Hand-over note: regional health authority, central supply store

The authority is going to tender for driverless towing robots that also carry loose goods on a tray on top. Porters now push roll cages between the store, the loading bay and the wards' pick-up points. Frame contract, 200 a year.

What it must do:
- Tow a 600 kg cage on the level and up 2 degrees, including starting there, at 3 km/h.
- Carry 120 kg on a tray with at least 450 x 530 mm of flat floor.
- Work an 8-hour shift on one charge.
- Turn into side aisles with the cage at right angles, to either side.
- Cross 30 mm door thresholds, alone and empty.

Size: 750 mm wide and 650 high at most; 1.45 m long with its coupling ready to take a cage. No more than 130 kg, because it travels between sites on small lifts.

The cages stay as they are. Each has a steel cross tube at the end, 24 to 45 mm square, with its underside 170 to 195 mm above the floor. The end mesh stands on that tube. Behind it the base is open from the floor to 240 mm, for 200 mm, with 500 mm clear between the castors. The robot couples and lets go by itself. Nothing that closes may press a hand with more than 150 N.

Dry indoor floors, with staff and visitors on foot all round. The tender calls for ISO 3691-4. People should see what the robot is attending to. It is wiped down daily. If it dies in a corridor, porters must free the cage and push the robot aside without power. The authority's own fitters do repairs with hand tools.

Our side: vehicle assembly, welding, machining and electronics benches, with regular suppliers for castings, mouldings, forgings, extrusions, sheet work, formed and printed plastics, rubber, springs, plating and paint.

The designer's answer:

**What the ramp and the tray ask**

On 2 degrees the cage pulls back with 600 x 9.81 x sin 2° = 205 N. Breaking small castors away takes perhaps 7% of the weight, another 412 N. The hitch is therefore designed for 620 N. The tray carries 120 x 9.81 = 1,180 N.

**Tow the cage, don't crawl under it**

A flat robot under the cage would get grip from the cage's own weight. But it has only 170 mm of height, and a battery pack of the size needed is 175 on its smallest side. It would also have no tray. So the robot goes in front and pulls.

**Grip decides where the wheels go**

The pull acts 200 mm above the floor, and the castors' swivels stand 428 ahead of the drive axle. That shifts 620 x 200 / 428 = 290 N from front to rear. I estimate 80 kg on the drive wheels, or 785 N. With the drive at the rear, starting on the ramp needs a friction of (620 + 40) / (785 + 290) = 0.61. With the drive in front it would need 660 / 495 = 1.33, which no urethane tyre gives. So two driven wheels stand at the rear and also steer by their difference in speed.

With an empty tray, a floor of friction 0.6 falls just short of that 0.61. So 7 kg of steel ballast stands beside the rear battery, ten laser-cut 20 mm plates on each side, 400 behind the castors' swivels. It adds 7 x 9.81 x 400 / 428 = 64 N to the drive wheels, and the need falls to (660 + 2) / (785 + 290 + 64) = 0.58. The plates are held by rods and nuts like the batteries'. The rods' 6.6 mm holes are drilled, as a laser doesn't cut such small ones cleanly through 20 mm.

Four rigid contact points would let a drive wheel lift on an uneven floor. The two castors therefore hang on a beam that rocks 3 degrees each way on a 16 mm pin.

**The drives**

Each 200 mm wheel needs about 35 N m to start on the ramp with a full tray. Rolling steadily takes some 25 N m, if the cage rolls at 3%. A 0.95 N m motor through 36:1 at 88% gives 30 N m continuously and 60 for five seconds. At 80 rpm the wheel runs at 0.84 m/s, or 3 km/h.

A full tray, the ballast and the pull put about 900 N on a drive wheel. Its middle lies 40.5 mm from the inner of two 6205 bearings set 25 apart, so the outer one carries 900 x 40.5 / 25 = 1,460 N, against a static rating of 7,800. The hitch pivot uses the same bearings, spacers and shaft form. That makes 600 similar units a year, with housings and shafts turned from C45.

**A hitch that turns square and lifts nothing**

The cage's face stands 400 mm behind the pivot. The body is at most 337 from its middle, so the cage clears it through the whole 90 degrees. At 250 mm it would hit the wheel covers, which stand 305 out. Rubber buffers end the swing, and steel horns on the chassis back them up.

The 6061 drawbar has a cross pin at each end, with 10 degrees of movement each way. Clamping a cage therefore cannot lift the drive wheels. Springs carry the arm level, and a ball detent and a return spring hold it straight for coupling.

**Gripping a tube that has a mesh on top**

Nothing can drop over the tube, so a jaw rises behind it from below and draws it against two rubber pads. Open, the jaw reaches 159 mm above the floor, so it passes under 170 mm. A self-locking 2,000 N actuator works at 66 mm from the jaw's pivot and the tube sits about 118 above it, which leaves roughly 1,000 N of clamping after friction. That exceeds the 620 N pull, so the tube stays on its pads, and the grip needs no power.

A hand must be safe while the jaw closes. The motor current is held to 0.28 A, about 75 N at the hook, until one sensor at the pads and one in the jaw both see steel.

**Energy and height**

Two 25.6 V, 50 Ah packs hold 2,560 Wh, a mean of 320 W over eight hours. I estimate 280 W when towing all the time, which leaves 12%. One pack would last 4.6 hours. The packs stand between the posts of a tube frame, which carries the tray above them, so the tray's load reaches the chassis through steel and never through a cover.

**Seeing people, and being seen**

Two scanners look out of slots in the front corners at 135 mm. Two at the rear look out at 102, except for a strip 160 wide along the hitch. With 600 kg unbraked, going downhill with an empty tray, I expect only 0.24 m/s² of braking, not counting the ballast's grip. In the 0.15 s before the brakes act, the train speeds up from 0.85 to 0.89 m/s: 0.89² / (2 x 0.24) = 1.65 m, plus 0.13, is about 1.8 m. The front field reaches 2.2 m.

The bumper is the last resort. It trips near 50 N, and steel stops then take the drives' full push of 2 x 60 / 0.1 = 1,200 N. Two irises, 86 mm across, turn on small servos to show where the robot is attending. Holding one against gravity takes about 0.002 N m of the servo's 0.06.

**Processes for 200 a year**

The chassis is laser-cut S235, mostly 6 mm, welded and powder coated. Pressed parts would need tools that this volume never wears out. The same holds for moulding large covers, so these are vacuum-formed ABS, 3 mm thick. The hood is formed with its face tipped up 50 degrees so that every side draws off the tool. Its dished flanks would be undercuts, so they are formed separately and bonded on. Small shapes with undercuts, such as the nose and the scanner slots, are printed in PA12. The tray is folded stainless steel because it is wiped daily.

Wheels, gearmotors, brakes, castors, actuator, scanners, packs and safety relay are bought.

**Leads**

The battery and drive rails run in 10 mm². Two contactors in series cut the drives. The hitch cables run along the drawbar and loop over the pivot to one keyed plug. The hood has a service loop, so it can be lifted before it is unplugged.

**Building and repairing**

The order is chassis, drives, scanners and bumper, castors, belly pan and pivot. Base cover, upper frame, ballast and batteries follow, then electronics, wheel covers and rear panel. The hood is built on a bench and lowered on, then come buttons, tray and hitch. The wheel covers' screws lie under the hood, so even a wheel change means taking off tray, button pod and hood. I accept that for a clean outside.

**Check against the brief**

- Towing 600 kg at 3 km/h: met by calculation on the level and rolling up 2 degrees.
- Starting on the ramp: not shown. With an empty tray on a floor of friction 0.6, the ballast brings the need down to 0.58. That thin margin rests on the guessed 7% and 80 kg, so a cage's pull and the axle's load have to be measured, and the ballast matched to them.
- Tray: met, with 120 kg spread over a flat floor of 500 x 590. Between spacers 422 apart, and without help from the rims, the 3 mm sheet bends at (1,180 / 500 x 422² / 8) / (590 x 3² / 6) = 59 N/mm², against a yield of 210.
- Eight hours: not shown, as the estimate has nothing to spare. A cage that rolls at 3% takes 0.03 x 600 x 9.81 x 0.84 / 0.88 = 169 W from the motors, and the electrics take about 100. That leaves 11 of the 280 for the motors' losses and the robot's own rolling. The real draw is to be tested, and if it is higher, the packs must grow. The robot takes no new job below 12%, which non-stop towing reaches after 0.88 x 2,560 / 280 = 8.0 hours; a limit of 20% would come after 7.3. From 12% to 10%, where the robot parks, the packs give 0.02 x 2,560 = 51 Wh, or 11 minutes of towing; whether that covers the last run and the way to the charger has to be tested.
- Right-angle turns: met, 90 degrees each way.
- 30 mm threshold: missed from a standstill. Acetal skids lift the front, so the castors climb only the last 12 mm. The drive wheels would need a friction of 71 / 70 = 1.02, and at 0.6 they climb 14 mm. Crossing with a run-up is to be tested. Question to the authority: may ramps be laid at these thresholds?
- Size: met, 673 wide, 547 high and about 1,320 long with the jaw open.
- Mass: met as drawn, 124 kg with the ballast, which leaves 6 for the edges named below, so the finished robot has to be weighed.
- The cages' tubes: met for size, 24 to 45 mm at 170 to 195. At either limit a tube may cover only about half of a sensor, so coupling without help is to be tested.
- Closing force: about 75 N, and about 150 if nothing is lost to friction; to be tested.
- ISO 3691-4: missed at the flanks; the rest is to be tested. The weak spot is a wedge beside each wheel cover that no scanner sees. The wheels' speed difference is limited so that no flank swings out faster than 0.3 m/s. Each flank must also get a pressure-sensitive edge that stops the drives, from the scanner's slot, where the wedge begins, to the wheel cover's rear end. At 0.3 m/s a flank moves 0.3 x 0.15 = 0.045 m before the brakes act, but an edge that stays within the bumper's width can be only 336 - 305 = 31 mm thick at the wheel cover, and 336 - 321 = 15 at the slot. So the edge's thickness, its wiring to the safety relay and the speed in turns have to be worked out together. Turns must be slowed, by test with 600 kg pushing downhill, until a flank halts within the edge's give.
- Showing attention: to be tested with staff.
- Daily wiping: met for the tray; the hood's paint, the other covers' bare ABS and the face's acrylic, which alcohol can craze, are to be tested with the authority's cleaner.
- Dead robot: two handles at the rear free the brakes, and a hexagon key winds the jaw open. The push that it takes to turn the gears backward is to be tested.
- Hand-tool repair: met for changing bolted units, but slow; new bearings need a press, so we supply whole bearing units as spares, ready to bolt in.
- 200 a year: met with the processes above.

The model below doesn't have the flanks' edges yet. The edges, the slower turns, the authority's answer on ramps and all the tests and measurements above hold up its release.

design.py (build123d, millimetres) builds the pieces and their assembly, and ends with product, the parts list, where each made piece names the folder of its shop programs. Its other words: bodies: what moves as one, the first standing still; joins: how the copies of a body hold; joints: a tree, each at 0 in the pose drawn; stops: copies that meet at the end of a range; loops: pins that close a linkage; couples: gears, screws, belts and cables; followers: pushed along until they touch; rolls: how it runs on the floor; springs: their two ends; cables: drawn only; order: each copy with the way it comes from, and how far; show: about six seconds of the product at work; along: threaded on before the wire is fixed; carries: the load of its use; yearly: how many are made in a year; spec: the ratings, loads, sizes and flows of such a product; drives: what moves each axis; tools: tool points with their payload; unit: two parts of one bought reducer or screw. Part 1 of 5:

FILE: design.py
"""Cart-towing mobile robot. It drives toward -y; +x is its left side; y = 0 is the middle of the tray."""
import math
from functools import cache

from build123d import *


UP = (Align.CENTER, Align.CENTER, Align.MIN)
DOWN = (Align.CENTER, Align.CENTER, Align.MAX)
CUT = Mode.SUBTRACT
SIDES = (1, -1)  # left, right
CLEAR = {3: 3.4, 4: 4.5, 5: 5.5, 6: 6.6, 8: 9, 10: 11}  # clearance holes
PITCH = {3: 0.5, 4: 0.7, 5: 0.8, 6: 1, 8: 1.25, 10: 1.5, 16: 2}
PLAY, END_PLAY = 0.05, 0.6  # of a pin: in its bush, under its circlip
SIDE_PLAY = 0.5  # on each side, in a welded and coated fork
BUSH_FLANGE = 1
CENTRE_HOLE = 2.5  # depth, 60 deg
EDGE_BREAK = 0.3  # milled on the long plates where a hand can reach their cut edges, and drawn square


def sin(a):
    return math.sin(math.radians(a))


def cos(a):
    return math.cos(math.radians(a))


def tan(a):
    return math.tan(math.radians(a))


def seat(point, axis, across=None):
    """A place whose z runs along axis."""
    return Plane(point, x_dir=across, z_dir=axis).location


def outline(*corners):
    """A flat face through corners (u, v) or (u, v, radius)."""
    with BuildSketch(mode=Mode.PRIVATE) as shape:
        with BuildLine():
            Polyline(*[c[:2] for c in corners], close=True)
        make_face()
        for u, v, r in (c for c in corners if len(c) > 2 and c[2]):
            fillet(shape.vertices().sort_by_distance((u, v, 0))[0], r)
    face = shape.face()
    return face if face.normal_at().Z > 0 else -face


def inset(corners, depth):
    """Anticlockwise corners with every side moved inward by depth (one value, or one for the side after each corner); the radii follow."""
    depths = depth if isinstance(depth, (list, tuple)) else [depth] * len(corners)
    moved = []
    for k, corner in enumerate(corners):
        p = Vector(*corner[:2])
        a, b = (p - Vector(*corners[k - 1][:2])).normalized(), (Vector(*corners[(k + 1) % len(corners)][:2]) - p).normalized()
        turn = a.cross(b).Z
        q = p + (b * depths[k - 1] - a * depths[k]) / turn
        radius = corner[2] - math.copysign(1, turn) * (depths[k - 1] + depths[k]) / 2 if len(corner) > 2 and corner[2] else 0
        moved.append((q.X, q.Y, radius))
    return moved


def both_sides(half):
    """The corners of the left half, followed by their mirror images."""
    return [*half, *[(-c[0], *c[1:]) for c in reversed(half)]]


def folded(path, t, r):
    """The section of bent sheet: one face follows path, the metal lies to its left, the inside radius is r."""
    points = [Vector(*p) for p in path]
    ways = [(b - a).normalized() for a, b in zip(points, points[1:])]
    near, far = [], []
    for p, a, b in zip(points, [ways[0], *ways], [*ways, ways[-1]]):
        turn = round(a.cross(b).Z, 6)
        q = p + Vector(-a.Y - b.Y, a.X + b.X) * (t / (1 + a.dot(b)))
        near.append((p.X, p.Y, r + t * (turn > 0) if turn else 0))
        far.append((q.X, q.Y, r + t * (turn < 0) if turn else 0))
    return outline(*near, *reversed(far))


def spun(*corners):
    """A solid of revolution about z through corners (radius, z)."""
    with BuildPart(mode=Mode.PRIVATE) as body:
        with BuildSketch(Plane.XZ):
            add(outline(*corners))
        revolve(axis=Axis.Z)
    return body.part


def holes(d, *points):
    """Circles of one size, to take out of a sketch."""
    with BuildSketch(mode=Mode.PRIVATE) as rounds:
        with Locations(*points):
            Circle(d / 2)
    return rounds.sketch


def ring(bore, outside, length):
    with BuildPart() as part:
        Cylinder(outside / 2, length, align=UP)
        Cylinder(bore / 2, length, align=UP, mode=Mode.SUBTRACT)
    return part.part


def centred(end):
    """The corners of a centre hole in a turned piece's lower end."""
    return [(0, end + CENTRE_HOLE), (CENTRE_HOLE * tan(30), end)]


def mirrored(left):
    with BuildPart() as right:
        add(mirror(left, about=Plane.YZ, mode=Mode.PRIVATE))
    return right.part


# Overall. The length runs from the bumper to the rear scanners' brackets.
WIDTH, LENGTH, HEIGHT = 673, 733, 547
FRONT_Y = -398
TAPER = 6  # hood and skirts narrow toward the rear
WALL = 3  # formed covers

# Tray
DECK_W, DECK_L, TRAY_T, TRAY_H = 500, 590, 3, 46
RIM_BREAK = 0.5  # on both edges of each rim's top
TRAY_Z = HEIGHT - TRAY_H
TRAY_X, TRAY_Y = DECK_W / 2 + 2 * TRAY_T, DECK_L / 2 + 2 * TRAY_T
FRONT_POST_Y, REAR_POST_Y = -104, 220
FRONT_SPACER_X, REAR_SPACER_X = 211, 150  # rear pair
SPACERS = [(s * x, y) for x, y in ((FRONT_SPACER_X, FRONT_POST_Y), (REAR_SPACER_X, REAR_POST_Y)) for s in SIDES]
SPACER_D, PEG_L, PEG_FLANGE = 20, 11, 3
PEG_SOCKET, PEG_D, PEG_NECK, NECK_L, NECK_AT = 14, 11, 8, 5, 6  # the play takes up the scatter of two weldments

# Hood
ROOF_Z, HOOD_Z, TAIL_Y = 470, 178, 240
HOOD_TIP = 50  # tipped so far, chin, roof and shoulders all draw from the tool
CHIN_Y, CHIN_Z, CHIN_R, CHIN_TUCK = -348, 220, 14, 22
FACE_LEAN, BROW_R = 27, 160
BROW_Y = CHIN_Y + (ROOF_Z - CHIN_Z) * tan(FACE_LEAN)  # where face and roof would meet
FLANK_X, HOOD_MIDDLE = 257, 190  # half widths: the hood at y = 0, its part between the shoulders
SHOULDER_X, SHOULDER_LEAN, SHOULDER_R = 245, 2.5, 15  # edge of face and roof, at y = 0 and chin height
CREASE = [(-315, 223, 10), (-142, 432, 60)]  # where shoulder meets flank: at the chin, at the brow
CREASE_INSIDE = [(-306, 223, 9), (-132, 427, 46)]  # the same under the skin
FLANK_BEVEL, FLANK_FEATHER = 30, 0.3  # the flank's edge runs out into the shoulder
RECESS = [(-106, 276, 26), (60, 284, 200), (216, 312, 26), (216, 398, 26), (-116, 400, 30)]
RECESS_DEEP, RECESS_SLOPE = 8, 15
FACE = Plane((0, CHIN_Y, CHIN_Z), x_dir=(1, 0, 0), z_dir=(0, -cos(FACE_LEAN), sin(FACE_LEAN)))  # its y runs up the slope
FACE_FLAT = (ROOF_Z - CHIN_Z) / cos(FACE_LEAN) - BROW_R * tan(45 - FACE_LEAN / 2)  # from the chin to the brow's radius
FLANKS = [Plane((s * FLANK_X, 0, 0), x_dir=(-sin(TAPER), s * cos(TAPER), 0), z_dir=(s * cos(TAPER), sin(TAPER), 0)) for s in SIDES]
PANEL_T, PANEL_FOOT, PANEL_FOOT_X, PANEL_TOP_X, PANEL_END_Y = 3, 37, 212, 200, -75
PANEL_SCREW_X, PANEL_SCREW_TURN = 185, 21  # on the brow, so many degrees before the roof
EYE_X, EYE_UP, EYE_D, EYE_SUNK, EYE_RIM, WINDOW_T, WINDOW_LEDGE = 80, 117, 126, 7, 2, 2, 1
EYE_HOLE = EYE_D + 2 * EYE_RIM + 0.6
IRIS_D, IRIS_T, IRIS_OFF, GLINT_D, GLINT_OFF, GAZE = 86, 2, 19, 24, 37, 38
NOSE_Y, NOSE_D, NOSE_TOP, NOSE_LENS_Z, NOSE_WALL, NOSE_CABLE_TURN = -234, 96, 461, 412, 4, 44
NOSE_BLEND, NOSE_LAND = 4, 1  # the cup and its radius end on a land, square to the panel, in place of a feather edge
DOME_UP, DOME_D, DOME_H, DOME_FOOT = 63, 40, 15, (2, 1.5)  # its foot ring: width, height
GRILLE_X, GRILLE_UP, GRILLE_PITCH, GRILLE_HOLE = 136, 20, 9, 2.5
LEAD_HOLE = 10  # for the nose camera's and the dome sensor's leads

# Base cover and bumper
BASE_Z, SKIRT_Z, BASE_END_Y = 172, 50, -78
BASE_Y, BASE_LEAN = -377, 15  # front of the top, and the lean of the front
BASE_X, BASE_DRAFT, BASE_CORNER, BASE_EDGE = 291, 2.6, 32, 6  # half width of the top at y = 0
LIP_X, LIP_Y, LIP_H = 216, -311, 12  # upstand round the opening under the hood
COVER_SCREWS = [(s * x, y) for x, y in ((160, -321), (246, -112)) for s in SIDES]
DIP_X, DIP_END_X, DIP_DEEP, DIP_DROP = 69, 100, 5, 9  # the sunk field round the depth camera
BUMPER_Z, BUMPER_TOP, BUMPER_END_Y, BUMPER_CORNER, BUMPER_GAP, BUMPER_DRAFT = 45, 109, -361, 30, 3, 1.5
BUMPER_TRAVEL = 4
SLOT_Z, SLOT_TOP, LINER_T = 128, 156, 2.5
LINER_TIP = 3  # a liner's walls meet the cover at a slant, and are cut back so far to end blunt
SLOT_ENDS, SLOT_WELL = ((199, -389), (321, -269)), 49  # a slot's two walls fan out to these from the scanner, which stands in a square well
SCANNER_X, SCANNER_Y, SCANNER_Z, SCANNER_W, SCANNER_H, SCANNER_HEAD = 286, -351, 85, 50, 70, 42  # it scans at z = 135
SCANNER_SCREWS, SCANNER_LEAD, SHELF_W = [(20, 20), (-20, -20)], 18, SCANNER_W + 6
CAMERA_W, CAMERA_H, CAMERA_DEEP, CAMERA_Z, CAMERA_SCREW_X = 90, 25, 25, 128, 22.5
CAMERA_PLATE_T, CAMERA_PLATE_X, CAMERA_LEAD_X = 5, 55, 76

# Wheel pods
POD_X, POD_INNER_X, POD_Z, POD_TOP, POD_LEDGE = 305, 210, 52, 226, 173
POD_FRONT_Y, POD_STEP_Y, POD_KNEE_Y, POD_END_Y, POD_EDGE, POD_DRAFT = -73, 2, 55, 290, 6, 3
POD_SCREW_X, POD_SCREW_Y = 223, (85, 195)  # under the hood
STAY_Y, STAY_Z, STAY_W, STAY_HOLE, POD_PEG_X, POD_PEG_D = 42, 85, 36, 14, 282, 10  # a peg in a stay holds each pod's lower edge

# Button pod, on the robot's right
BUTTON_Y, BUTTON_Z, BUTTON_PITCH = 3, 513, 46
BUTTON_POD_L, BUTTON_POD_H, BUTTON_POD_X, BUTTON_POD_T = 176, 67, 307, 3
BUTTON_BOSSES = [(s * 44, -23) for s in SIDES]
BRACKET_T, BRACKET_LEAD = 3, (21, 14)  # the lead's hole: height over the roof, diameter

# Chassis
PLATE, BELLY_Z = 6, 44
DECK_Z = BASE_Z - WALL  # top of the chassis
SIDE_X, DECK_X, DECK_FRONT_Y = 200, 211, -165
BULKHEAD_Y, REAR_Y, APRON_Y = -146, 273, -352  # outer faces of the cross plates
SPINE_X, SPINE_TOP = 96, 120
POD_BRACKET_X, POD_BRACKET_T, POD_BRACKET_L = 203, 5, 140
POD_BRACKET_Y = sum(POD_SCREW_Y) / 2
GUSSET_X, GUSSET_L, GUSSET_H = 64, 78, 50
SKID_T, SKID_Z, SKID_RAMP, SKID_SOLE, SKID_SCREWS = 10, 12, 25, (86, 112), [(64, 66), (128, 66)]  # forward from the bulkhead, and up
LOOM_X, LOOM_Z, LOOM_D = 55, 95, 34  # cable ways through the cross plates

# Upper frame
TUBE, TUBE_WALL, POST_X, FOOT_W, FOOT_T = 30, 2, 183, 34, 10
RIVET_HOLE, RIVET_HEAD, KEY_HOLE = 7, 1, 14  # M5 rivet nuts; the hole by which a spacer's screw goes into its rail
RAIL_Z = ROOF_Z - WALL - TUBE / 2
POST_Z = DECK_Z + FOOT_T
POST_L = RAIL_Z - TUBE / 2 - POST_Z
POST_SCREW_Z = (255, 400)
FOOT_SCREW_Y, FOOT_HOLE = (-40, 50, 160), 7
BALLAST_Y, BALLAST_L, BALLAST_T, BALLAST_N, BALLAST_BORE = FOOT_SCREW_Y[2], 80, 20, 10, 12  # so many plates on each side; the bore clears a foot screw's head
BALLAST_ROD_Y = (BALLAST_Y + 22, BALLAST_Y - 22)
FRONT_RAIL_L, REAR_RAIL_L = 2 * FRONT_SPACER_X + TUBE, 2 * POST_X + TUBE
SIDE_RAIL_L, SIDE_RAIL_Y = REAR_POST_Y - FRONT_POST_Y - TUBE, (REAR_POST_Y + FRONT_POST_Y) / 2
ROOF_SCREW_Y = (BUTTON_Y - 35, BUTTON_Y + 35, 160)
ROOF_LEAD, SOCKET_LUG_Z, SOCKET_LUG_T = (-146, BUTTON_Y, 24), ROOF_Z - 5, 3  # the button pod's socket stands on the frame and through the roof, so that fingers reach all of the plug's ring
NUT_KEY_HOLE = 16  # through the side rails, over the batteries' tie nuts

# Wheel drives. Sizes along the axle count from the chassis' outer face.
AXLE_Y, WHEEL_D, WHEEL_W, TREAD, WHEEL_X = 188, 200, 50, 15, 222
AXLE_D, BEARING_D, BEARING_W, BEARING_GAP, INNER_RING = 25, 52, 15, 10, 33.6  # 6205
HOUSING_SPIGOT, SPIGOT_L, HOUSING_FLANGE, FLANGE_T, HOUSING_NOSE, HOUSING_L, HOUSING_PCD = 66, 9.5, 108, 12, 72, 42, 88
HOUSING_BOLTS = [(a * HOUSING_PCD / 2 * cos(45), b * HOUSING_PCD / 2 * cos(45)) for a in SIDES for b in SIDES]
BEARING_AT = (-1, BEARING_W + BEARING_GAP - 1)
COLLAR_AT, COLLAR_D, HUB_AT, HUB_L = BEARING_AT[1] + BEARING_W, 32, 44, 32
KEY_W, KEY_H, KEY_DEEP, KEY_RISE, KEY_L = 8, 7, 4, 3.3, 25  # DIN 6885
END_TAP, END_TAP_L, END_DRILL_L = 10, 20, 26
GEARBOX_L, GEARBOX_W, GEARBOX_PILOT = 55, 104, 4  # the housing's spigot reaches through the side plate and centres it
STAGES = ((6.25, 45), (6, 30))  # pitch radii: output stage, motor stage
LAY_OFF = sum(STAGES[0])
MOTOR_OFF = LAY_OFF + sum(STAGES[1])
GEARBOX_BOLTS = [(MOTOR_OFF + 28, s * 36) for s in SIDES]
MOTOR_FLANGE, MOTOR_L, MOTOR_SHAFT = 90, 66, 10
BRAKE_D, BRAKE_L, BRAKE_PCD, ENCODER_D, ENCODER_L = 76, 32, 66, 50, 20
BRAKE_BOLTS = [(BRAKE_PCD / 2 * cos(a), BRAKE_PCD / 2 * sin(a)) for a in (60, 180, 300)]
ENCODER_SCREWS, ENCODER_EAR = [(0, s * 29) for s in SIDES], 3
RELEASE, RELEASE_D, RELEASE_W, RELEASE_AT, RELEASE_LUG = 6, 88, 10, 17, 10  # the brake's release ring: degrees each way, sizes, degrees of its stop
HANDLE_SPLAY, HANDLE_BOSS, HANDLE_L, HANDLE_SLOT = 20, 12, 145, (52, 14)  # its handle comes out through the rear plate
RATIO = STAGES[0][1] / STAGES[0][0] * STAGES[1][1] / STAGES[1][0]  # 36
MOTOR_TORQUE, GEAR_YIELD = 0.95, 0.88  # 300 W at 3000 rpm; twice the torque for 5 s

# Castors on their rocking beam
CASTOR_X, CASTOR_Y, CASTOR_H, CASTOR_D, CASTOR_OFF, CASTOR_HX, CASTOR_HY = 210, -240, 128, 100, 38, 80, 60
CASTOR_BOLTS = [(a * CASTOR_HX / 2, b * CASTOR_HY / 2) for a in SIDES for b in SIDES]
BEAM_L, BEAM_W, BEAM_T, BEAM_RISE, ROCK_Z, ROCK_PIN, ROCK = 530, 106, 5, 24, 152, 16, 3
LUG_GAP, LUG_T = BEAM_W / 2 + BUSH_FLANGE + SIDE_PLAY, 10
STOP_PAD = 3

# Bumper guides
BAR_L, BAR_H, BAR_T, GUIDE_X, GUIDE_Z, GUIDE_D, GUIDE_SPIGOT, SWITCH_X = 600, 26, 8, 185, 76, 10, 8, 128
GUIDE_BUSH_D, GUIDE_NOSE, GUIDE_TAIL, GUIDE_FLANGE = 14, 24, 14, 2  # the bush, ahead of and behind the apron's face: long enough for a push on the skin's lower edge
GUIDE_PLAY, GUIDE_Y = 0.5, APRON_Y - GUIDE_FLANGE  # with this play the bumper can cock when one corner is struck
BUMPER_STOP_X, BUMPER_STOP_Z, BUMPER_STOP_H = (62, 240), 71, 14  # on both sides of each switch
SWITCH_Y = APRON_Y + PLATE + 5  # a switch's body; a nut on each side of the apron sets where it trips
BAR_Y = FRONT_Y + WALL + BAR_T + 1.2  # its rear face
LIGHT_L, LIGHT_Z, LIGHT_SCREW_X = 480, 54, 220
APRON_LEAD, APRON_LEADS = 14, [(0, GUIDE_Z), (CAMERA_LEAD_X, CAMERA_Z - 4)]  # for the floor light's and the depth camera's leads

# Hitch. A fork swings about the pivot. The drawbar has a cross pin at each end, so that it passes no lift, and lies level with the cart's
# frame, so that the pull presses the drive wheels down. Sizes in the side view count from a pin, rearward and up.
# It takes a cart's frame of 24 to 45 square, with its underside 170 to 195 above the floor.
PIVOT_Y, TOW_Z, TOW_T, SWING, NOD = 355, 140, 10, 90, 10
FORK_L, DRAWBAR_L, DRAWBAR_W, DRAWBAR_END_R, STOP_FACE = 95, 245, 50, 10, 60  # 400 from the pivot, the cart clears the pods through the whole swing
FLOAT_Y, PITCH_Y, PITCH_Z = PIVOT_Y + FORK_L, PIVOT_Y + FORK_L + DRAWBAR_L, TOW_Z + HUB_AT + HUB_L / 2
HITCH_PIN, ACTUATOR_PIN, STOP_PIN, STOP_R, STOP_PLAY, BOSS_D, BOSS_T = 12, 10, 8, 30, 0.7, 22, 8
CHEEK_X = DRAWBAR_W / 2 + BUSH_FLANGE + SIDE_PLAY  # inner faces of fork and cheeks, and of the jaw's levers
JAW_X = CHEEK_X - PLATE - 2 * SIDE_PLAY
DETENT_R, DETENT_D, DETENT_GAP, DIMPLE_D, DIMPLE_PILOT, DIMPLE_DEEP = 30, 16, 1, 8, 3, 5  # 2.5 N m keep the empty gripper straight, to back on to a cart
ANCHOR_AT, ANCHOR_D, ANCHOR_DROP = (52, 210), 8, 26  # posts of the spring that pulls the fork back to the detent, from the pivot
SPRING_AT, SPRING_POCKET, SPRING_SEAT, SPRING_WEB, SHELF_T = 56, 30, 2, 8, 10  # a pair of springs on a stud keeps each cross pin level
STUD_D, STUD_HOLE, FLOAT_STUD_L, PITCH_STUD_L, CAP_T, CAP_BORE = 8, 14, 135, 115, 3, 8.5
FORK_SHELF, FORK_END, GRIPPER_SHELF = -60, 125, -38  # tops of the plates that carry the studs
STOP_W, STOP_LOW, STOP_TOP, STOP_FLANGE, HOOK_T, PAD_X, PAD_W, PAD_H, PAD_T = 200, -37, 40, 32, 5, 83, 30, 64, 8
CART_SENSOR_AT, CART_SENSOR_D, CART_SENSOR_GAP = (50, -6), 18, 2
HOOK_SENSOR_AT, HOOK_SENSOR_L, HOOK_SENSOR_GAP = 112, 30, 2  # above the jaw's pivot; sunk so far, it answers to steel within 6 of the hook's face
HOOK_WINDOW, WEB_AT, WEB_T = 22, 10, 3  # it looks through the hook, from a web behind it
# The jaw rises from under the cart's frame with less than 150 N, and draws it against the pads with 1000 N once both sensors see steel; shut on nothing, it leaves 18.
JAW_PIVOT, ACTUATOR_EYE, STROKE, JAW_SHUT = (98, -118), (-80, -80), 60, 12  # it stands upright on the largest frame, and leans forward so far when shut
JAW_FACE, JAW_EYE, HOOK_FOOT, HOOK_TOP, HOOK_W, HOOK_FLANGE = 7, 66, 84, 136, 80, 28  # from its pivot, upright
ROD_EYE = (JAW_PIVOT[0] + JAW_FACE * cos(JAW_SHUT) - JAW_EYE * sin(JAW_SHUT), JAW_PIVOT[1] + JAW_FACE * sin(JAW_SHUT) + JAW_EYE * cos(JAW_SHUT))
BUFFER_X, BUFFER_Z, BUFFER_D, BUFFER_SEAT = 165, 146, 30, 20
HORN_Y, HORN_Z = 315, 131  # once a buffer has given 7 (110 N m), the fork meets this horn of the side plate, with the gripper still 14 from the pod
ANGLE_SENSOR_SCREWS = [(s * 42, 0) for s in SIDES]

# Batteries and electrics
BATTERY_W, BATTERY_L, BATTERY_H, BATTERY_Y, MAT_T, CLAMP_T = 330, 175, 220, (-67.5, 109.5), 2, 2
BATTERY_TOP = DECK_Z + MAT_T + BATTERY_H
TERMINAL_X, TERMINAL_Y, TERMINAL_H, FUSE_W, FUSE_H, LUG_SHEET, FUSE_BUSH = 125, 55, 8, 24, 20, 2, 3
PANEL_Y, TAIL_T, TAIL_LEDGE = REAR_POST_Y + TUBE / 2 + RIVET_HEAD, 1.5, 230  # rear panel
FAN_AT, FAN_W, FAN_PITCH, ISOLATOR_AT, INLET_AT, HITCH_SOCKET_AT = (0, 370), 80, 71.5, (110, 330), (-110, 330), (-66, 262)
REAR_SCANNER_X, REAR_SCANNER_Y, REAR_SCANNER_Z = 160, FRONT_Y + LENGTH - SHELF_W / 2, 52  # one on each side of the hitch; they scan at z = 102, under the fork and under a cart's frame
REAR_LEADS, REAR_LEAD_D = [(0, 116), *[(s * REAR_SCANNER_X, REAR_SCANNER_Z + SCANNER_LEAD) for s in SIDES]], 10  # through the rear plate: the angle sensor's, the rear scanners'
DATA_SOCKET_X, DATA_SOCKET_D = -30, 10  # on each battery, between its terminals
BREAKERS_AT, BREAKER = ((-120, 275), (55, 275)), (29, 14, 30)  # in the charge lead, in the control lead
RACK_Y, RACK_Z, RACK_TOP, RACK_T = -162, 190, 425, 2  # the electronics plate's front face
COMPUTER_AT, BOARD_AT, RELAY_AT = (90, 355), (-95, 355), (-95, 240)  # the plate is bare under the computer, for its plugs
COMPUTER, RELAY, CONVERTER = (150, 110, 46), (130, 70, 34), (110, 60, 25)
DRIVER, CONTACTOR, DRIVER_X, PAN_Y, PAN_L, PAN_Z = (110, 80, 35), (60, 42, 58), 118, -48, 170, BELLY_Z
MINUS_POST, MINUS_POST_Y, REAR_CONTACTOR_Y, CONVERTER_Y, PAN_PLAY = (26, 26, 34), 24, 165, 226, 0.3
PAN_SCREWS = [(PAN_Y + s * 60, 68) for s in SIDES]
PAN_TAIL_SCREWS = [(s * 115, 68) for s in SIDES]
BOARD_L, BOARD_W, BOARD_T, BOARD_LIFT = 150, 100, 1.6, 8
BOARD_PLUGS = {**{name: (-54 + 18 * k, 43) for k, name in enumerate(("fan", "jaw", "jaw supply"))}, "hitch": (3, 43), "hood": (36, 43), "packs": (58, 43),
               **{name: (-50 + 20 * k, -43) for k, name in enumerate(("safety", "angle", "light", "can", "host", "supply"))}}
BOARD_HOLES = [(a * 70, b * 45) for a in SIDES for b in SIDES]
EAR = 8  # from a unit's case to its screws
TIE_BASE, LOOM_LOOP, LEAD_LOOP, BUTTON_TIE_X, SCANNER_TIE_X = 3.5, 20, 7, -134, 155  # cable ties
CLINCH_HOLE = {3: 4.2, 4: 5.4, 5: 6.4}


# ---------------------------------------------------------------- hood

def hood_line(chin, brow):
    """Chin, face and roof in (y, z), drawn on past the hood's lower and rear edges."""
    low = HOOD_Z - 70
    tuck = CHIN_TUCK * (chin[1] - low) / (CHIN_Z - HOOD_Z)
    return [(chin[0] + tuck, low), (TAIL_Y + 30, low), (TAIL_Y + 30, brow[1]), brow, chin]


def skin_line(depth=0):
    return inset(hood_line((CHIN_Y, CHIN_Z, CHIN_R), (BROW_Y, ROOF_Z, BROW_R)), [0, 0, depth, depth, depth])


def side_plane(x, lean=0):
    """A plane that closes in toward the rear by TAPER, x from the middle at y = 0 and chin height."""
    return Plane((x, 0, CHIN_Z), z_dir=(1, tan(TAPER), tan(lean)))


def cast_on(corners, plane):
    """The outline (y, z), thrown along x on to a plane."""
    n, o = plane.z_dir, plane.origin
    throw = Matrix([[-n.Y / n.X, -n.Z / n.X, 1, n.dot(o) / n.X], [1, 0, 0, 0], [0, 1, 0, 0], [0, 0, 0, 1]])
    return outline(*corners).outer_wire().transform_geometry(throw)


@cache
def shoulder_form(depth=0):
    """The left shoulder as a solid, outside or a wall further in: a bevel from the crease, rounded into face and roof."""
    edge = side_plane(SHOULDER_X - 0.7 * depth, SHOULDER_LEAN)
    crease = cast_on(hood_line(*(CREASE_INSIDE if depth else CREASE)), side_plane(FLANK_X))
    with BuildPart() as form:
        add(Solid.make_loft([crease, cast_on(skin_line(depth), edge), cast_on(skin_line(depth), Plane.YZ.offset(HOOD_MIDDLE))], ruled=True))
        edges = [e for e in form.edges() if all(abs(edge.to_local_coords(e @ t).Z) < 0.01 for t in (0, 1))]
        fillet([e for e in edges if e.center().Z > HOOD_Z - 20 and e.center().Y < TAIL_Y + 20], SHOULDER_R - depth)
    return form.part


@cache
def hood_form(depth=0):
    with BuildPart() as form:
        with BuildSketch(Plane.YZ):
            add(outline(*skin_line(depth)))
        extrude(amount=HOOD_MIDDLE, both=True)
        add(shoulder_form(depth))
        mirror(shoulder_form(depth), about=Plane.YZ)
    return form.part


def on_brow(x, turn, out=0):
    """A place on the brow's radius, turn degrees before the roof."""
    centre = Vector(x, BROW_Y + BROW_R * tan(45 - FACE_LEAN / 2), ROOF_Z - BROW_R)
    way = Vector(0, -sin(turn), cos(turn))
    return seat(centre + way * (BROW_R + out), way, (1, 0, 0))


def grille_holes():
    return [FACE.location * Pos(s * GRILLE_X, GRILLE_UP) * spot for s in SIDES for spot in GridLocations(GRILLE_PITCH, GRILLE_PITCH, 6, 3).local_locations]


def face_holes():
    """Holes through both hood and face panel: (place, diameter)."""
    return [*[(on_brow(s * PANEL_SCREW_X, PANEL_SCREW_TURN), CLEAR[6]) for s in SIDES], (on_brow(0, NOSE_CABLE_TURN), LEAD_HOLE), (FACE.location * Pos(0, DOME_UP), LEAD_HOLE)]


def hood_holes():
    roof = [*[(x, y, SPACER_D + 2) for x, y in SPACERS], *[(s * POST_X, y, CLEAR[6]) for s in SIDES for y in ROOF_SCREW_Y], ROOF_LEAD]
    return [*[(Pos(x, y, ROOF_Z), d) for x, y, d in roof], *face_holes(), *[(spot, GRILLE_HOLE) for spot in grille_holes()]]


def make_hood():
    """Drawn as it lies on its forming tool, with the face tipped up."""
    with BuildPart() as hood:
        add(hood_form())
        add(hood_form(WALL), mode=CUT)
        split(bisect_by=Plane.XY.offset(HOOD_Z), keep=Keep.TOP)
        split(bisect_by=Plane.XZ.offset(-TAIL_Y), keep=Keep.TOP)
        with Locations(*[FACE.location * Pos(s * EYE_X, EYE_UP) for s in SIDES]):
            Cylinder(EYE_HOLE / 2, 4 * WALL, mode=CUT)
        for size in sorted({d for _, d in hood_holes()}):
            with Locations(*[place for place, d in hood_holes() if d == size]):
                Cylinder(size / 2, 4 * WALL, mode=CUT)
    with BuildPart() as tipped:
        add(hood.part, rotation=(-HOOD_TIP, 0, 0))
    return tipped.part


def flank_corners(corners):
    return [(c[0] / cos(TAPER), *c[1:]) for c in corners]


def recess_form(depth=0):
    """The dish that is pressed into a flank, depth under its skin; the flank's inner face is z = 0."""
    slope = RECESS_SLOPE / RECESS_DEEP
    rim = inset(flank_corners(RECESS), -depth * (math.hypot(1, slope) - slope))
    with BuildPart() as dish:
        with BuildSketch(Plane.XY.offset(WALL - depth)):
            add(outline(*rim))
        with BuildSketch(Plane.XY.offset(WALL - depth - RECESS_DEEP)):
            add(outline(*inset(rim, RECESS_SLOPE)))
        loft()
        fillet(dish.edges().group_by(Axis.Z)[0], 8 + depth)
    return dish.part


def flank_outline():
    chin, brow = CREASE
    foot = chin[0] + CHIN_TUCK * (chin[1] - HOOD_Z) / (CHIN_Z - HOOD_Z)
    over = POD_TOP + 5
    return flank_corners([(foot, HOOD_Z), (POD_STEP_Y - 3, HOOD_Z), (POD_KNEE_Y - 3, over, 6), (TAIL_Y, over), (TAIL_Y, brow[1]), brow, chin])


@cache
def make_left_flank():
    """Solvent-welded to the hood along the crease, where its bevel is filled and painted over; formed apart, since its dish is an undercut"""
    corners, run = flank_outline(), (WALL - FLANK_FEATHER) / tan(FLANK_BEVEL)
    with BuildPart() as flank:
        with BuildSketch():
            add(outline(*corners))
        extrude(amount=FLANK_FEATHER)
        for z, depth in ((FLANK_FEATHER, 0), (WALL, run)):
            with BuildSketch(Plane.XY.offset(z)):
                add(outline(*inset(corners, [0, 0, 0, 0, depth, depth, depth])))
        loft(ruled=True)
        add(recess_form(WALL))
        add(recess_form(), mode=CUT)
    return flank.part


def make_right_flank():
    return mirrored(make_left_flank())


def make_face_panel():
    """Black acrylic, bent hot over the brow."""
    foot = FACE.from_local_coords((0, PANEL_FOOT - 1))
    with BuildPart() as panel:
        with BuildSketch(Plane.YZ):
            add(folded([(foot.Y, foot.Z), (BROW_Y, ROOF_Z), (PANEL_END_Y, ROOF_Z)], PANEL_T, BROW_R))
        extrude(amount=PANEL_FOOT_X + 1, both=True)
        with BuildSketch(FACE.offset(2 * PANEL_T)):
            add(outline(*both_sides([(PANEL_FOOT_X, PANEL_FOOT, 14), (PANEL_TOP_X, FACE_FLAT), (PANEL_TOP_X, 3 * FACE_FLAT)])))
        extrude(amount=-2 * BROW_R, mode=Mode.INTERSECT)
        with Locations(*[FACE.location * Pos(s * EYE_X, EYE_UP) for s in SIDES]):
            Cylinder(EYE_HOLE / 2, 4 * PANEL_T, mode=CUT)
        for place, d in face_holes():
            with Locations(place):
                Cylinder(d / 2, 4 * PANEL_T, mode=CUT)
    return panel.part


def make_nose():
    """An upright cup that blends into the face panel, with a seat for the small camera behind its lens hole."""
    front, reach = NOSE_Y - NOSE_D / 2, NOSE_TOP - CHIN_Z
    with BuildPart() as nose:
        with BuildSketch(Plane.YZ):
            add(outline(*skin_line(-PANEL_T)))
        extrude(amount=NOSE_D, both=True)
        with Locations((0, NOSE_Y, NOSE_TOP)):
            add(spun((0, -reach), (NOSE_D / 2, -reach), (NOSE_D / 2, 0, 1.5), (0, 0)))
        fillet(nose.edges(Select.NEW), NOSE_BLEND)
        with Locations((0, NOSE_Y, NOSE_TOP)):
            Cylinder(NOSE_D / 2 - NOSE_WALL, 10, align=DOWN, mode=CUT)
        with Locations((0, NOSE_Y, NOSE_TOP - 13)):
            Cylinder(NOSE_D / 2 - NOSE_WALL, reach, align=DOWN, mode=CUT)
        with Locations(seat((0, front + 2.5, NOSE_LENS_Z), (0, 1, 0), (1, 0, 0))):
            Box(20, 20, 5.5, align=UP)
            Cylinder(6.2, 20, mode=CUT)
            Cone(8, 6.2, 2.5, align=DOWN, mode=CUT)
        with BuildSketch(Plane.YZ):
            add(outline(*skin_line(-PANEL_T - NOSE_LAND)))
        under = extrude(amount=NOSE_D + 1, both=True, mode=CUT)
        sole = [face for face in nose.faces() if all(under.distance_to(edge @ 0.5) < 0.01 for edge in face.edges())]
        thicken(sole, amount=NOSE_LAND)
    return nose.part


def make_dome():
    with BuildPart() as dome:
        with BuildSketch(Plane.XZ):
            Ellipse(DOME_D / 2, DOME_H)
            RectangleRounded(DOME_D + 2 * DOME_FOOT[0], 2 * DOME_FOOT[1], 1)
            Ellipse(DOME_D / 2 - 3, DOME_H - 2, mode=CUT)
            Rectangle(DOME_D, DOME_D, align=Align.MIN, mode=Mode.INTERSECT)
        revolve(axis=Axis.Z)
    return dome.part


EYE_FLOOR = PANEL_T - EYE_SUNK - IRIS_T - 1  # the white of the eye, from the hood's skin
EYE_PLATE_T, SERVO_DROP, SERVO_EARS = 3, 12, (-8.5, 19.5)


def make_eye_bezel():
    """Lines the eye's hole, with a rebate for the window in front and one for the white plate behind the hood."""
    r, back, ledge = EYE_D / 2, EYE_FLOOR - EYE_PLATE_T, PANEL_T - WINDOW_T
    with BuildPart() as bezel:
        add(spun((r, EYE_FLOOR), (r + 4.3, EYE_FLOOR), (r + 4.3, back), (r + 8, back), (r + 8, -WALL), (r + EYE_RIM, -WALL), (r + EYE_RIM, PANEL_T), (r + WINDOW_LEDGE, PANEL_T),
                 (r + WINDOW_LEDGE, ledge), (r, ledge)))
    return bezel.part


def make_eye_window():
    with BuildPart() as window:
        with BuildSketch():
            Circle(EYE_D / 2 + WINDOW_LEDGE - 0.2)
        extrude(amount=WINDOW_T)
    return window.part


def make_eye_plate():
    """The white of the eye, with two posts for the servo."""
    with BuildPart() as plate:
        Cylinder(EYE_D / 2 + 4, EYE_PLATE_T, align=DOWN)
        with Locations(*[(x + math.copysign(0.8, x), 0, 0) for x in SERVO_EARS]):
            Box(6, 10, SERVO_DROP, align=DOWN)
        Cylinder(4.5, 2 * SERVO_DROP, mode=CUT)
        with Locations(*[(x, 0, -SERVO_DROP) for x in SERVO_EARS]):
            Cylinder(0.85, 8, align=UP, mode=CUT)
    return plate.part


def make_iris():
    """Turns about its origin, off centre, in front of the white plate; the glint is a hole."""
    with BuildPart() as iris:
        with BuildSketch():
            with Locations((IRIS_OFF, 0)):
                Circle(IRIS_D / 2)
            add(holes(GLINT_D, (GLINT_OFF, 0)), mode=CUT)
        extrude(amount=IRIS_T)
    return iris.part


# ---------------------------------------------------------------- base cover, bumper skin, pods

def base_plan(z, depth=0):
    """The base cover's outline at height z."""
    front = BASE_Y - (BASE_Z - z) * tan(BASE_LEAN)
    side = lambda y: BASE_X + (BASE_Z - z) * tan(BASE_DRAFT) - y * tan(TAPER)
    half = [(DIP_X, front + DIP_DEEP, 30), (DIP_END_X, front, 30), (side(front), front, BASE_CORNER), (side(0), 0)]
    return inset(both_sides(half), [depth / cos(BASE_LEAN)] * 2 + [depth, 0, depth] + [depth / cos(BASE_LEAN)] * 3)


@cache
def base_form(depth=0):
    """The base cover as a solid, with the upstand round its opening."""
    low, top = SKIRT_Z - 10, BASE_Z - depth
    with BuildPart() as form:
        for z in (low, top):
            with BuildSketch(Plane.XY.offset(z)):
                add(outline(*base_plan(z, depth)))
        loft(ruled=True)
        fillet([e for e in form.edges().group_by(Axis.Z)[-1] if e.center().Y < -1], BASE_EDGE - depth)
        lip = inset(both_sides([(LIP_X, LIP_Y, 30), (LIP_X, 0)]), [depth, 0, depth, depth])
        for z, lean in ((top, 0), (top + 2 * LIP_H, 2)):
            with BuildSketch(Plane.XY.offset(z)):
                add(outline(*inset(lip, [lean, 0, lean, lean])))
        loft(ruled=True)
    return form.part


def dip_line(z, low, reach):
    """The seam between bumper and base cover seen from the front, closed at height low."""
    return both_sides([(reach, low), (reach, z), (DIP_END_X - 3, z, 20), (DIP_X + 2, z - DIP_DROP, 20)])


def slot_planes(side):
    """A scanner slot's two walls, from the scanner's axis: z points out of the corner, y up."""
    centre = Vector(side * SCANNER_X, SCANNER_Y)
    ways = [(Vector(side * x, y) - centre).normalized() * side * sense for (x, y), sense in zip(SLOT_ENDS, (-1, 1))]
    return [Plane(centre, x_dir=along, z_dir=along.cross(Vector(0, 0, 1))) for along in ways]


def make_base_cover():
    with BuildPart() as cover:
        add(base_form())
        add(base_form(WALL), mode=CUT)
        with Locations((0, BASE_END_Y, SKIRT_Z)):
            Box(WIDTH + 20, 400, BASE_Z + LIP_H - SKIRT_Z, align=(Align.CENTER, Align.MAX, Align.MIN), mode=Mode.INTERSECT)
        with BuildSketch(Plane.XZ.offset(-BUMPER_END_Y - BUMPER_TRAVEL - 1)):  # room for the bumper
            add(outline(*dip_line(BUMPER_TOP + BUMPER_GAP, 0, WIDTH)))
        extrude(amount=100, mode=CUT)
        with BuildSketch(Plane.XZ.offset(-BASE_Y)):  # the depth camera's window
            with Locations((0, CAMERA_Z)):
                RectangleRounded(CAMERA_W + 2, CAMERA_H + 2, 11)
        extrude(amount=30, mode=CUT)
        for wall in (*slot_planes(1), *slot_planes(-1)):
            with BuildSketch(wall):
                with Locations((0, (SLOT_Z + SLOT_TOP) / 2)):
                    Rectangle(200, SLOT_TOP - SLOT_Z)
            extrude(amount=100, mode=CUT)
        with Locations(*[(x, y, BASE_Z) for x, y in COVER_SCREWS]):
            Cylinder(CLEAR[6] / 2, 2 * WALL, mode=CUT)
    return cover.part


@cache
def make_left_slot_liner():
    """Floor, walls and ceiling of a scanner slot, glued into the base cover's corner."""
    with BuildPart() as liner:
        for skin, mode in ((LINER_T, Mode.ADD), (0, CUT)):
            for wall in slot_planes(1):
                with BuildSketch(wall.offset(-skin)):
                    with Locations((0, (SLOT_Z + SLOT_TOP) / 2)):
                        Rectangle(200, SLOT_TOP - SLOT_Z + 2 * skin)
                extrude(amount=100, mode=mode)
            with BuildSketch(Plane((SCANNER_X, SCANNER_Y, SLOT_Z - LINER_T))):
                RectangleRounded(SLOT_WELL + 2 * skin, SLOT_WELL + 2 * skin, 6 + skin, rotation=45)
            extrude(amount=SLOT_TOP - SLOT_Z + LINER_T + skin, mode=mode)
        add(base_form(WALL), mode=Mode.INTERSECT)
        upright = liner.edges().filter_by(lambda edge: edge.bounding_box().size.Z > SLOT_TOP - SLOT_Z + LINER_T)
        chamfer([upright.sort_by(Axis.X)[0], upright.sort_by(Axis.Y)[-1]], LINER_TIP)
    return liner.part


def make_right_slot_liner():
    return mirrored(make_left_slot_liner())


@cache
def bumper_form(depth=0):
    """The bumper as a solid, drawn on past its lower and rear edges."""
    low = BUMPER_Z - 10
    with BuildPart() as form:
        for z in (low, BUMPER_TOP + 10):
            lean = depth + (z - BUMPER_Z) * tan(BUMPER_DRAFT)
            with BuildSketch(Plane.XY.offset(z)):
                add(outline(*inset(both_sides([(WIDTH / 2, FRONT_Y, BUMPER_CORNER), (WIDTH / 2, BUMPER_END_Y + 20)]), [lean, 0, lean, lean])))
        loft(ruled=True)
        with BuildSketch(Plane.XZ):
            add(outline(*inset(dip_line(BUMPER_TOP, 0, WIDTH), depth)))
        extrude(amount=-FRONT_Y + 10, mode=Mode.INTERSECT)
        rim = [e for e in form.edges() if min((e @ 0).Z, (e @ 1).Z) > BUMPER_TOP - DIP_DROP - depth - 1]
        fillet([e for e in rim if max((e @ 0).Y, (e @ 1).Y) < BUMPER_END_Y or abs(e.center().X) > WIDTH / 2 - 10], 5.5 - depth)
    return form.part


def make_bumper_skin():
    with BuildPart() as skin:
        add(bumper_form())
        add(bumper_form(WALL), mode=CUT)
        with Locations((0, BUMPER_END_Y, BUMPER_Z)):
            Box(WIDTH + 20, 100, 100, align=(Align.CENTER, Align.MAX, Align.MIN), mode=Mode.INTERSECT)
        for side in SIDES:  # room for the scanners
            with BuildSketch(Plane((side * SCANNER_X, SCANNER_Y - BUMPER_TRAVEL / 2, BUMPER_TOP))):
                RectangleRounded(SCANNER_W + 4, SCANNER_W + 4 + BUMPER_TRAVEL, 4.5)
            extrude(amount=2 * WALL, both=True, mode=CUT)
    return skin.part


POD_LINE = [(POD_FRONT_Y - 20, POD_Z - 20), (POD_END_Y + 3, POD_Z - 20), (POD_END_Y, POD_TOP, 8), (POD_KNEE_Y, POD_TOP, 8), (POD_STEP_Y, POD_LEDGE, 8), (POD_FRONT_Y - 20, POD_LEDGE)]


@cache
def pod_form(depth=0):
    """The left wheel pod as a solid, drawn on past its lower, front and inner edges."""
    with BuildPart() as form:
        for x in (POD_INNER_X - 10, POD_X - depth):
            lean = depth - (POD_X - x) * tan(POD_DRAFT)
            with BuildSketch(Plane.YZ.offset(x)):
                add(outline(*inset(POD_LINE, [0, lean, lean, lean, lean, 0])))
        loft(ruled=True)
        fillet([e for e in form.edges().group_by(Axis.X)[-1] if e.center().Z > POD_Z and e.center().Y > POD_FRONT_Y], POD_EDGE - depth)
    return form.part


def pod_screws(side):
    top = POD_TOP + (POD_X - POD_SCREW_X) * tan(POD_DRAFT)
    return [seat((side * POD_SCREW_X, y, top), (side * sin(POD_DRAFT), 0, cos(POD_DRAFT))) for y in POD_SCREW_Y]


@cache
def make_left_pod():
    with BuildPart() as pod:
        add(pod_form())
        add(pod_form(WALL), mode=CUT)
        with Locations((POD_INNER_X, POD_FRONT_Y, POD_Z)):
            Box(200, 500, 300, align=Align.MIN, mode=Mode.INTERSECT)
        with Locations(*pod_screws(1)):
            Cylinder(CLEAR[6] / 2, 4 * WALL, mode=CUT)
    return pod.part


def make_right_pod():
    return mirrored(make_left_pod())


def make_pod_peg():
    """Bonded into the pod; it drops into the grommet of the stay. Origin on top of the peg"""
    reach, r = POD_X - WALL - POD_PEG_X, POD_PEG_D / 2
    with BuildPart() as peg:
        with BuildSketch(Plane.XZ):
            add(outline((-2 * r, 0), (reach, 0), (reach, 36), (reach - 3, 36), (-2 * r, 5, 3)))
        extrude(amount=r + 2, both=True)
        with BuildSketch(Plane.YZ.offset(reach)):
            with Locations((0, 18)):
                RectangleRounded(STAY_W, 40, 4)
        extrude(amount=-3)
        add(spun((0, 0), (r, 0), (r, -14), (r - 3, -22), (0, -22)))
    return peg.part


# ---------------------------------------------------------------- tray and button pod

def folded_tray():
    """Four rims folded up. Their corners are welded shut and ground, and drawn without the bead"""
    with BuildPart() as tray:
        for plane, half, length in ((Plane.XZ, TRAY_X, DECK_L), (Plane.YZ, TRAY_Y, DECK_W)):
            with BuildSketch(plane):
                add(folded([(-half, TRAY_H), (-half, 0), (half, 0), (half, TRAY_H)], TRAY_T, TRAY_T))
            extrude(amount=length / 2, both=True)
            with BuildSketch(plane):  # the rims reach on into the corners
                with Locations(*[(s * (half - TRAY_T / 2), 2 * TRAY_T + 1) for s in SIDES]):
                    Rectangle(TRAY_T, TRAY_H - 2 * TRAY_T - 1, align=(Align.CENTER, Align.MIN))
            extrude(amount=length / 2 + TRAY_T - 0.2, both=True)
    return tray.part


def make_tray():
    with BuildPart() as tray:
        add(folded_tray())
        chamfer(tray.edges().group_by(Axis.Z)[-1].filter_by(lambda edge: edge.length > 2 * TRAY_T), RIM_BREAK)
    return tray.part


PEG_LINE = [(0, -PEG_L), (PEG_D / 2 - 1, -PEG_L), (PEG_D / 2, 1 - PEG_L), (PEG_D / 2, 0), (SPACER_D / 2, 0), (SPACER_D / 2, PEG_FLANGE), (0, PEG_FLANGE)]
PEG_GROOVE = (-NECK_AT - NECK_L / 2, -NECK_AT + NECK_L / 2, PEG_NECK)
SPACER_L = TRAY_Z - PEG_FLANGE - ROOF_Z + WALL
GRUB_AT = SPACER_L - NECK_AT


def make_tray_peg():
    """Welded under the tray; a set screw in its neck locks it in its spacer"""
    with BuildPart() as peg:
        add(spun(*PEG_LINE))
        with Locations((0, 0, PEG_GROOVE[0])):
            add(ring(PEG_NECK, SPACER_D, NECK_L), mode=CUT)
    return peg.part


def make_tray_spacer():
    with BuildPart() as spacer:
        Cylinder(SPACER_D / 2, SPACER_L, align=UP)
        chamfer(spacer.edges().filter_by(GeomType.CIRCLE), 0.5)
        Cylinder(8 / 2, SPACER_L, align=UP, mode=CUT)
        with Locations((0, 0, SPACER_L)):
            Cylinder(PEG_SOCKET / 2, PEG_L + 1, align=DOWN, mode=CUT)
        with Locations(seat((0, 0, GRUB_AT), (1, 0, 0))):
            Cylinder(4 / 2, SPACER_D, align=UP, mode=CUT)
    return spacer.part


BUTTON_BACK_X = TRAY_X + 1 + BRACKET_T  # the pod's open back
BUTTON_POD_DEEP = BUTTON_POD_X - BUTTON_BACK_X

BUTTON_HOLES = [(BUTTON_PITCH, 16.3), (0, 22.3), (-BUTTON_PITCH, 22.3)]  # IEC 60947-5-1 panel holes


def make_button_pod():
    with BuildPart() as pod:
        with BuildSketch():
            SlotOverall(BUTTON_POD_L, BUTTON_POD_H)
        extrude(amount=BUTTON_POD_DEEP)
        chamfer(pod.edges().group_by(Axis.Z)[-1], 4)
        with BuildSketch():
            SlotOverall(BUTTON_POD_L - 2 * BUTTON_POD_T, BUTTON_POD_H - 2 * BUTTON_POD_T)
        room = extrude(amount=BUTTON_POD_DEEP - BUTTON_POD_T, mode=Mode.PRIVATE)
        add(room.solid().chamfer(3, None, room.edges().group_by(Axis.Z)[-1]), mode=CUT)
        with BuildSketch():  # bosses for heat-set inserts
            with Locations(*[(x, y - 2) for x, y in BUTTON_BOSSES]):
                RectangleRounded(12, 15, 3)
        extrude(amount=14)
        with Locations(*BUTTON_BOSSES):
            Cylinder(5 / 2, 10, align=UP, mode=CUT)
        for along, d in BUTTON_HOLES:
            with Locations((-along, 0, BUTTON_POD_DEEP)):
                Cylinder(d / 2, 3 * BUTTON_POD_T, mode=CUT)
    return pod.part


def make_button_bracket():
    """The pod's back plate and the foot that holds it on the roof; origin on the roof under the pod's back"""
    t, high, reach = BRACKET_T, BUTTON_Z - ROOF_Z, BUTTON_BACK_X - POST_X
    with BuildPart() as bracket:
        with BuildSketch(Plane.XZ):
            add(folded([(0, high), (0, 0), (reach + 12, 0)], t, t))
        extrude(amount=54, both=True)
        with BuildSketch(Plane.YZ):
            with Locations((0, high)):
                SlotOverall(BUTTON_POD_L - 1, BUTTON_POD_H - 1)
        extrude(amount=t)
        with BuildSketch(Plane.YZ):
            add(holes(CLEAR[4], *[(x, high + y) for x, y in BUTTON_BOSSES]))
            add(holes(BRACKET_LEAD[1], (0, BRACKET_LEAD[0])))
        extrude(amount=t, mode=CUT)
        with Locations(*[(reach, y - BUTTON_Y) for y in ROOF_SCREW_Y[:2]]):
            Hole(CLEAR[5] / 2)
    return bracket.part


# ---------------------------------------------------------------- chassis weldment

UNDER_DECK = DECK_Z - PLATE
INNER_X = SIDE_X - PLATE


def make_side_plate():
    """Drawn about the axle; x runs rearward. Its horn is the hitch's last stop."""
    front, rear, low, high = BULKHEAD_Y - AXLE_Y, REAR_Y + PLATE - AXLE_Y, BELLY_Z - WHEEL_D / 2, UNDER_DECK - WHEEL_D / 2
    horn, under = HORN_Y - AXLE_Y, HORN_Z - WHEEL_D / 2
    with BuildPart() as plate:
        with BuildSketch():
            add(outline((front, low), (rear, low, 5), (rear, under, 8), (horn, under, 3), (horn, high, 3), (front, high)))
            Circle(HOUSING_SPIGOT / 2, mode=CUT)
            add(holes(CLEAR[8], *HOUSING_BOLTS, *[(-x, y) for x, y in GEARBOX_BOLTS]), mode=CUT)
            add(holes(CLEAR[5], *[(y - AXLE_Y, z - WHEEL_D / 2) for y, z in PAN_SCREWS]), mode=CUT)
            with Locations((PAN_Y - AXLE_Y, 18)):
                SlotOverall(120, 46, mode=CUT)
        extrude(amount=PLATE)
    return plate.part


def make_deck_plate():
    ear_x, ear_y = COVER_SCREWS[2]
    half = [(DECK_X, DECK_FRONT_Y, 8), (DECK_X, ear_y - 25, 8), (ear_x + 14, ear_y - 18, 8), (ear_x + 14, ear_y + 18, 8), (DECK_X, ear_y + 25, 8), (DECK_X, REAR_Y + PLATE, 5)]
    with BuildPart() as deck:
        with BuildSketch():
            add(outline(*both_sides(half)))
            with Locations(*[(s * 75, y) for s in SIDES for y in BATTERY_Y]):
                RectangleRounded(105, 100, 20, mode=CUT)
            with Locations((0, 232)):  # cables and air come up behind the batteries
                RectangleRounded(290, 44, 15, mode=CUT)
            add(holes(6, *[(s * POST_X, y) for s in SIDES for y in FOOT_SCREW_Y]), mode=CUT)
            add(holes(5, *COVER_SCREWS[2:]), mode=CUT)
        extrude(amount=PLATE)
    return deck.part


def make_bulkhead():
    with BuildPart() as plate:
        with BuildSketch():
            add(outline(*both_sides([(INNER_X, BELLY_Z), (INNER_X, UNDER_DECK), (15, UNDER_DECK), (15, ROCK_Z - 15, 8)])))  # the notch lets the rocking pin in
            add(holes(LOOM_D, *[(s * LOOM_X, LOOM_Z) for s in SIDES]), mode=CUT)
        extrude(amount=PLATE)
    return plate.part


def make_rear_plate():
    handle_x = INNER_X - GEARBOX_L - MOTOR_L - RELEASE_AT + (REAR_Y - PLATE / 2 - AXLE_Y + MOTOR_OFF - RELEASE_D / 2) * tan(HANDLE_SPLAY)
    with BuildPart() as plate:
        with BuildSketch():
            add(outline(*both_sides([(INNER_X, BELLY_Z), (INNER_X, UNDER_DECK)])))
            add(holes(CLEAR[8], *[(s * BUFFER_X, BUFFER_Z) for s in SIDES]), mode=CUT)
            add(holes(CLEAR[5], *PAN_TAIL_SCREWS), mode=CUT)
            add(holes(REAR_LEAD_D, *REAR_LEADS), mode=CUT)
            with Locations(*[(s * handle_x, WHEEL_D / 2) for s in SIDES]):
                SlotOverall(*HANDLE_SLOT, rotation=90, mode=CUT)
        extrude(amount=PLATE)
    return plate.part


SPINE_L = BULKHEAD_Y - APRON_Y - PLATE


def make_spine():
    """Runs between the castors, under their beam, from the bulkhead to the apron."""
    with BuildPart() as plate:
        with BuildSketch():
            add(outline((0, BELLY_Z + PLATE), (SPINE_L, BELLY_Z + PLATE), (SPINE_L, ROCK_Z), (SPINE_L - 18, ROCK_Z), (SPINE_L - 30, SPINE_TOP, 8), (0, SPINE_TOP)))
            add(holes(6, *SKID_SCREWS), mode=CUT)
        extrude(amount=PLATE)
    return plate.part


def make_climbing_skid():
    """Rides up a step ahead of the castors, so that these meet only the last 12 of its 30."""
    (rear, front), heel, toe = SKID_SOLE, PLATE, SPINE_L - 2
    with BuildPart() as skid:
        with BuildSketch():
            add(outline((heel, SKID_Z + (rear - heel) * tan(SKID_RAMP), 3), (rear, SKID_Z, 30), (front, SKID_Z, 30), (toe, SKID_Z + (toe - front) * tan(SKID_RAMP), 3), (toe, 62, 3),
                        (toe - 32, 62, 10), (toe - 56, 80, 10), (heel + 44, 80, 10), (heel, 62, 3)))
            add(holes(CLEAR[6], *SKID_SCREWS), mode=CUT)
        extrude(amount=SKID_T)
    return skid.part


def make_rocker_lug():
    """Drawn about the rocking pin."""
    half, low, knee = SPINE_X - PLATE, BELLY_Z + 2 * PLATE - ROCK_Z, SPINE_TOP - PLATE - ROCK_Z
    with BuildPart() as lug:
        with BuildSketch():
            add(outline(*both_sides([(half, low), (half, knee), (20, 20, 15)])))
            Circle(ROCK_PIN / 2, mode=CUT)
        extrude(amount=LUG_T)
    return lug.part


def make_apron():
    """The front plate, with a flange on top for the base cover; origin on the floor under its front face."""
    shelf, half = SCANNER_Z - PLATE, 222
    with BuildPart() as apron:
        with BuildSketch(Plane.YZ):
            add(folded([(LIP_Y - APRON_Y, DECK_Z), (0, DECK_Z), (0, BELLY_Z + 2)], PLATE, 8))
        extrude(amount=half, both=True)
        with BuildSketch(Plane.XZ):
            add(outline(*both_sides([(SCANNER_X + 24, BELLY_Z + 2, 12), (SCANNER_X + 24, shelf), (half, shelf)])))
        extrude(amount=-PLATE)
        with BuildSketch(Plane.XZ):
            add(holes(GUIDE_BUSH_D, *[(s * GUIDE_X, GUIDE_Z) for s in SIDES]))
            add(holes(12.5, *[(s * SWITCH_X, GUIDE_Z) for s in SIDES]))
            add(holes(9, *[(s * CAMERA_SCREW_X, CAMERA_Z) for s in SIDES]))
            add(holes(4, *[(s * x, z) for s in SIDES for x, z in ((LIGHT_SCREW_X, LIGHT_Z), (CAMERA_PLATE_X, CAMERA_Z))]))
            add(holes(APRON_LEAD, *APRON_LEADS))
        extrude(amount=-PLATE, mode=CUT)
        with Locations(*[(x, y - APRON_Y, DECK_Z) for x, y in COVER_SCREWS[:2]]):
            Hole(5 / 2, PLATE)
    return apron.part


def make_bumper_stop():
    """Stands out from the apron, and takes the bumper's bar at the end of its travel."""
    with BuildPart() as stop:
        with BuildSketch():
            Rectangle(APRON_Y - BAR_Y - BUMPER_TRAVEL, BUMPER_STOP_H, align=(Align.MAX, Align.CENTER))
        extrude(amount=PLATE / 2, both=True)
    return stop.part


def make_camera_plate():
    with BuildPart() as plate:
        with BuildSketch():
            RectangleRounded(2 * CAMERA_PLATE_X + 16, CAMERA_H, 4)
            add(holes(CLEAR[3], *[(s * CAMERA_SCREW_X, 0) for s in SIDES]), mode=CUT)
            add(holes(CLEAR[4], *[(s * CAMERA_PLATE_X, 0) for s in SIDES]), mode=CUT)
        extrude(amount=CAMERA_PLATE_T)
    return plate.part


def make_scanner_shelf():
    with BuildPart() as shelf:
        with BuildSketch():
            RectangleRounded(SHELF_W, SHELF_W, 6)
            add(holes(CLEAR[3], *SCANNER_SCREWS), mode=CUT)
        extrude(amount=-PLATE)
    return shelf.part


def make_scanner_bracket():
    """Welded to the rear plate; drawn about its scanner."""
    with BuildPart() as bracket:
        with BuildSketch():
            add(outline(*both_sides([(SHELF_W / 2, REAR_Y - REAR_SCANNER_Y), (SHELF_W / 2, SHELF_W / 2, 6)])))
            add(holes(CLEAR[3], *SCANNER_SCREWS), mode=CUT)
        extrude(amount=-PLATE)
    return bracket.part


def make_buffer_seat():
    """Welded to the rear plate, and tapped for a swing buffer's stud."""
    return ring(8, BUFFER_D, BUFFER_SEAT)


def make_pod_bracket():
    """Stands on the deck's edge; its flange slopes with the pod's top."""
    under = lambda x: POD_TOP - WALL / cos(POD_DRAFT) + (POD_X - POD_BRACKET_X - x) * tan(POD_DRAFT) - DECK_Z
    with BuildPart() as bracket:
        with BuildSketch(Plane.XZ):
            add(folded([(32, under(32)), (0, under(0)), (0, 0)], POD_BRACKET_T, POD_BRACKET_T))
        extrude(amount=POD_BRACKET_L / 2, both=True)
        with Locations(*[Pos(-POD_BRACKET_X, -POD_BRACKET_Y, -DECK_Z) * place for place in pod_screws(1)]):
            Cylinder(5 / 2, 6 * WALL, mode=CUT)
    return bracket.part


def make_pod_stay():
    reach = POD_PEG_X - SIDE_X
    with BuildPart() as stay:
        with BuildSketch():
            add(outline((0, -STAY_W / 2), (reach + STAY_HOLE, -STAY_HOLE, 10), (reach + STAY_HOLE, STAY_HOLE, 10), (0, STAY_W / 2)))
            add(holes(STAY_HOLE, (reach, 0)), mode=CUT)
        extrude(amount=-PLATE)
    return stay.part


def make_tow_plate():
    """Drawn about the hitch pivot."""
    with BuildPart() as plate:
        with BuildSketch():
            add(outline(*both_sides([(72, REAR_Y - PIVOT_Y), (72, 0, 40), (40, ANCHOR_AT[0] + 14, 30)])))
            Circle(HOUSING_SPIGOT / 2, mode=CUT)
            add(holes(8, *HOUSING_BOLTS, (0, ANCHOR_AT[0])), mode=CUT)
            add(holes(4, *ANGLE_SENSOR_SCREWS), mode=CUT)
        extrude(amount=-TOW_T)
    return plate.part


def make_gusset():
    with BuildPart() as gusset:
        with BuildSketch():
            add(outline((8, 0), (GUSSET_L, 0), (GUSSET_L, -7), (7, -GUSSET_H), (0, -GUSSET_H), (0, -8)))
        extrude(amount=PLATE / 2, both=True)
    return gusset.part
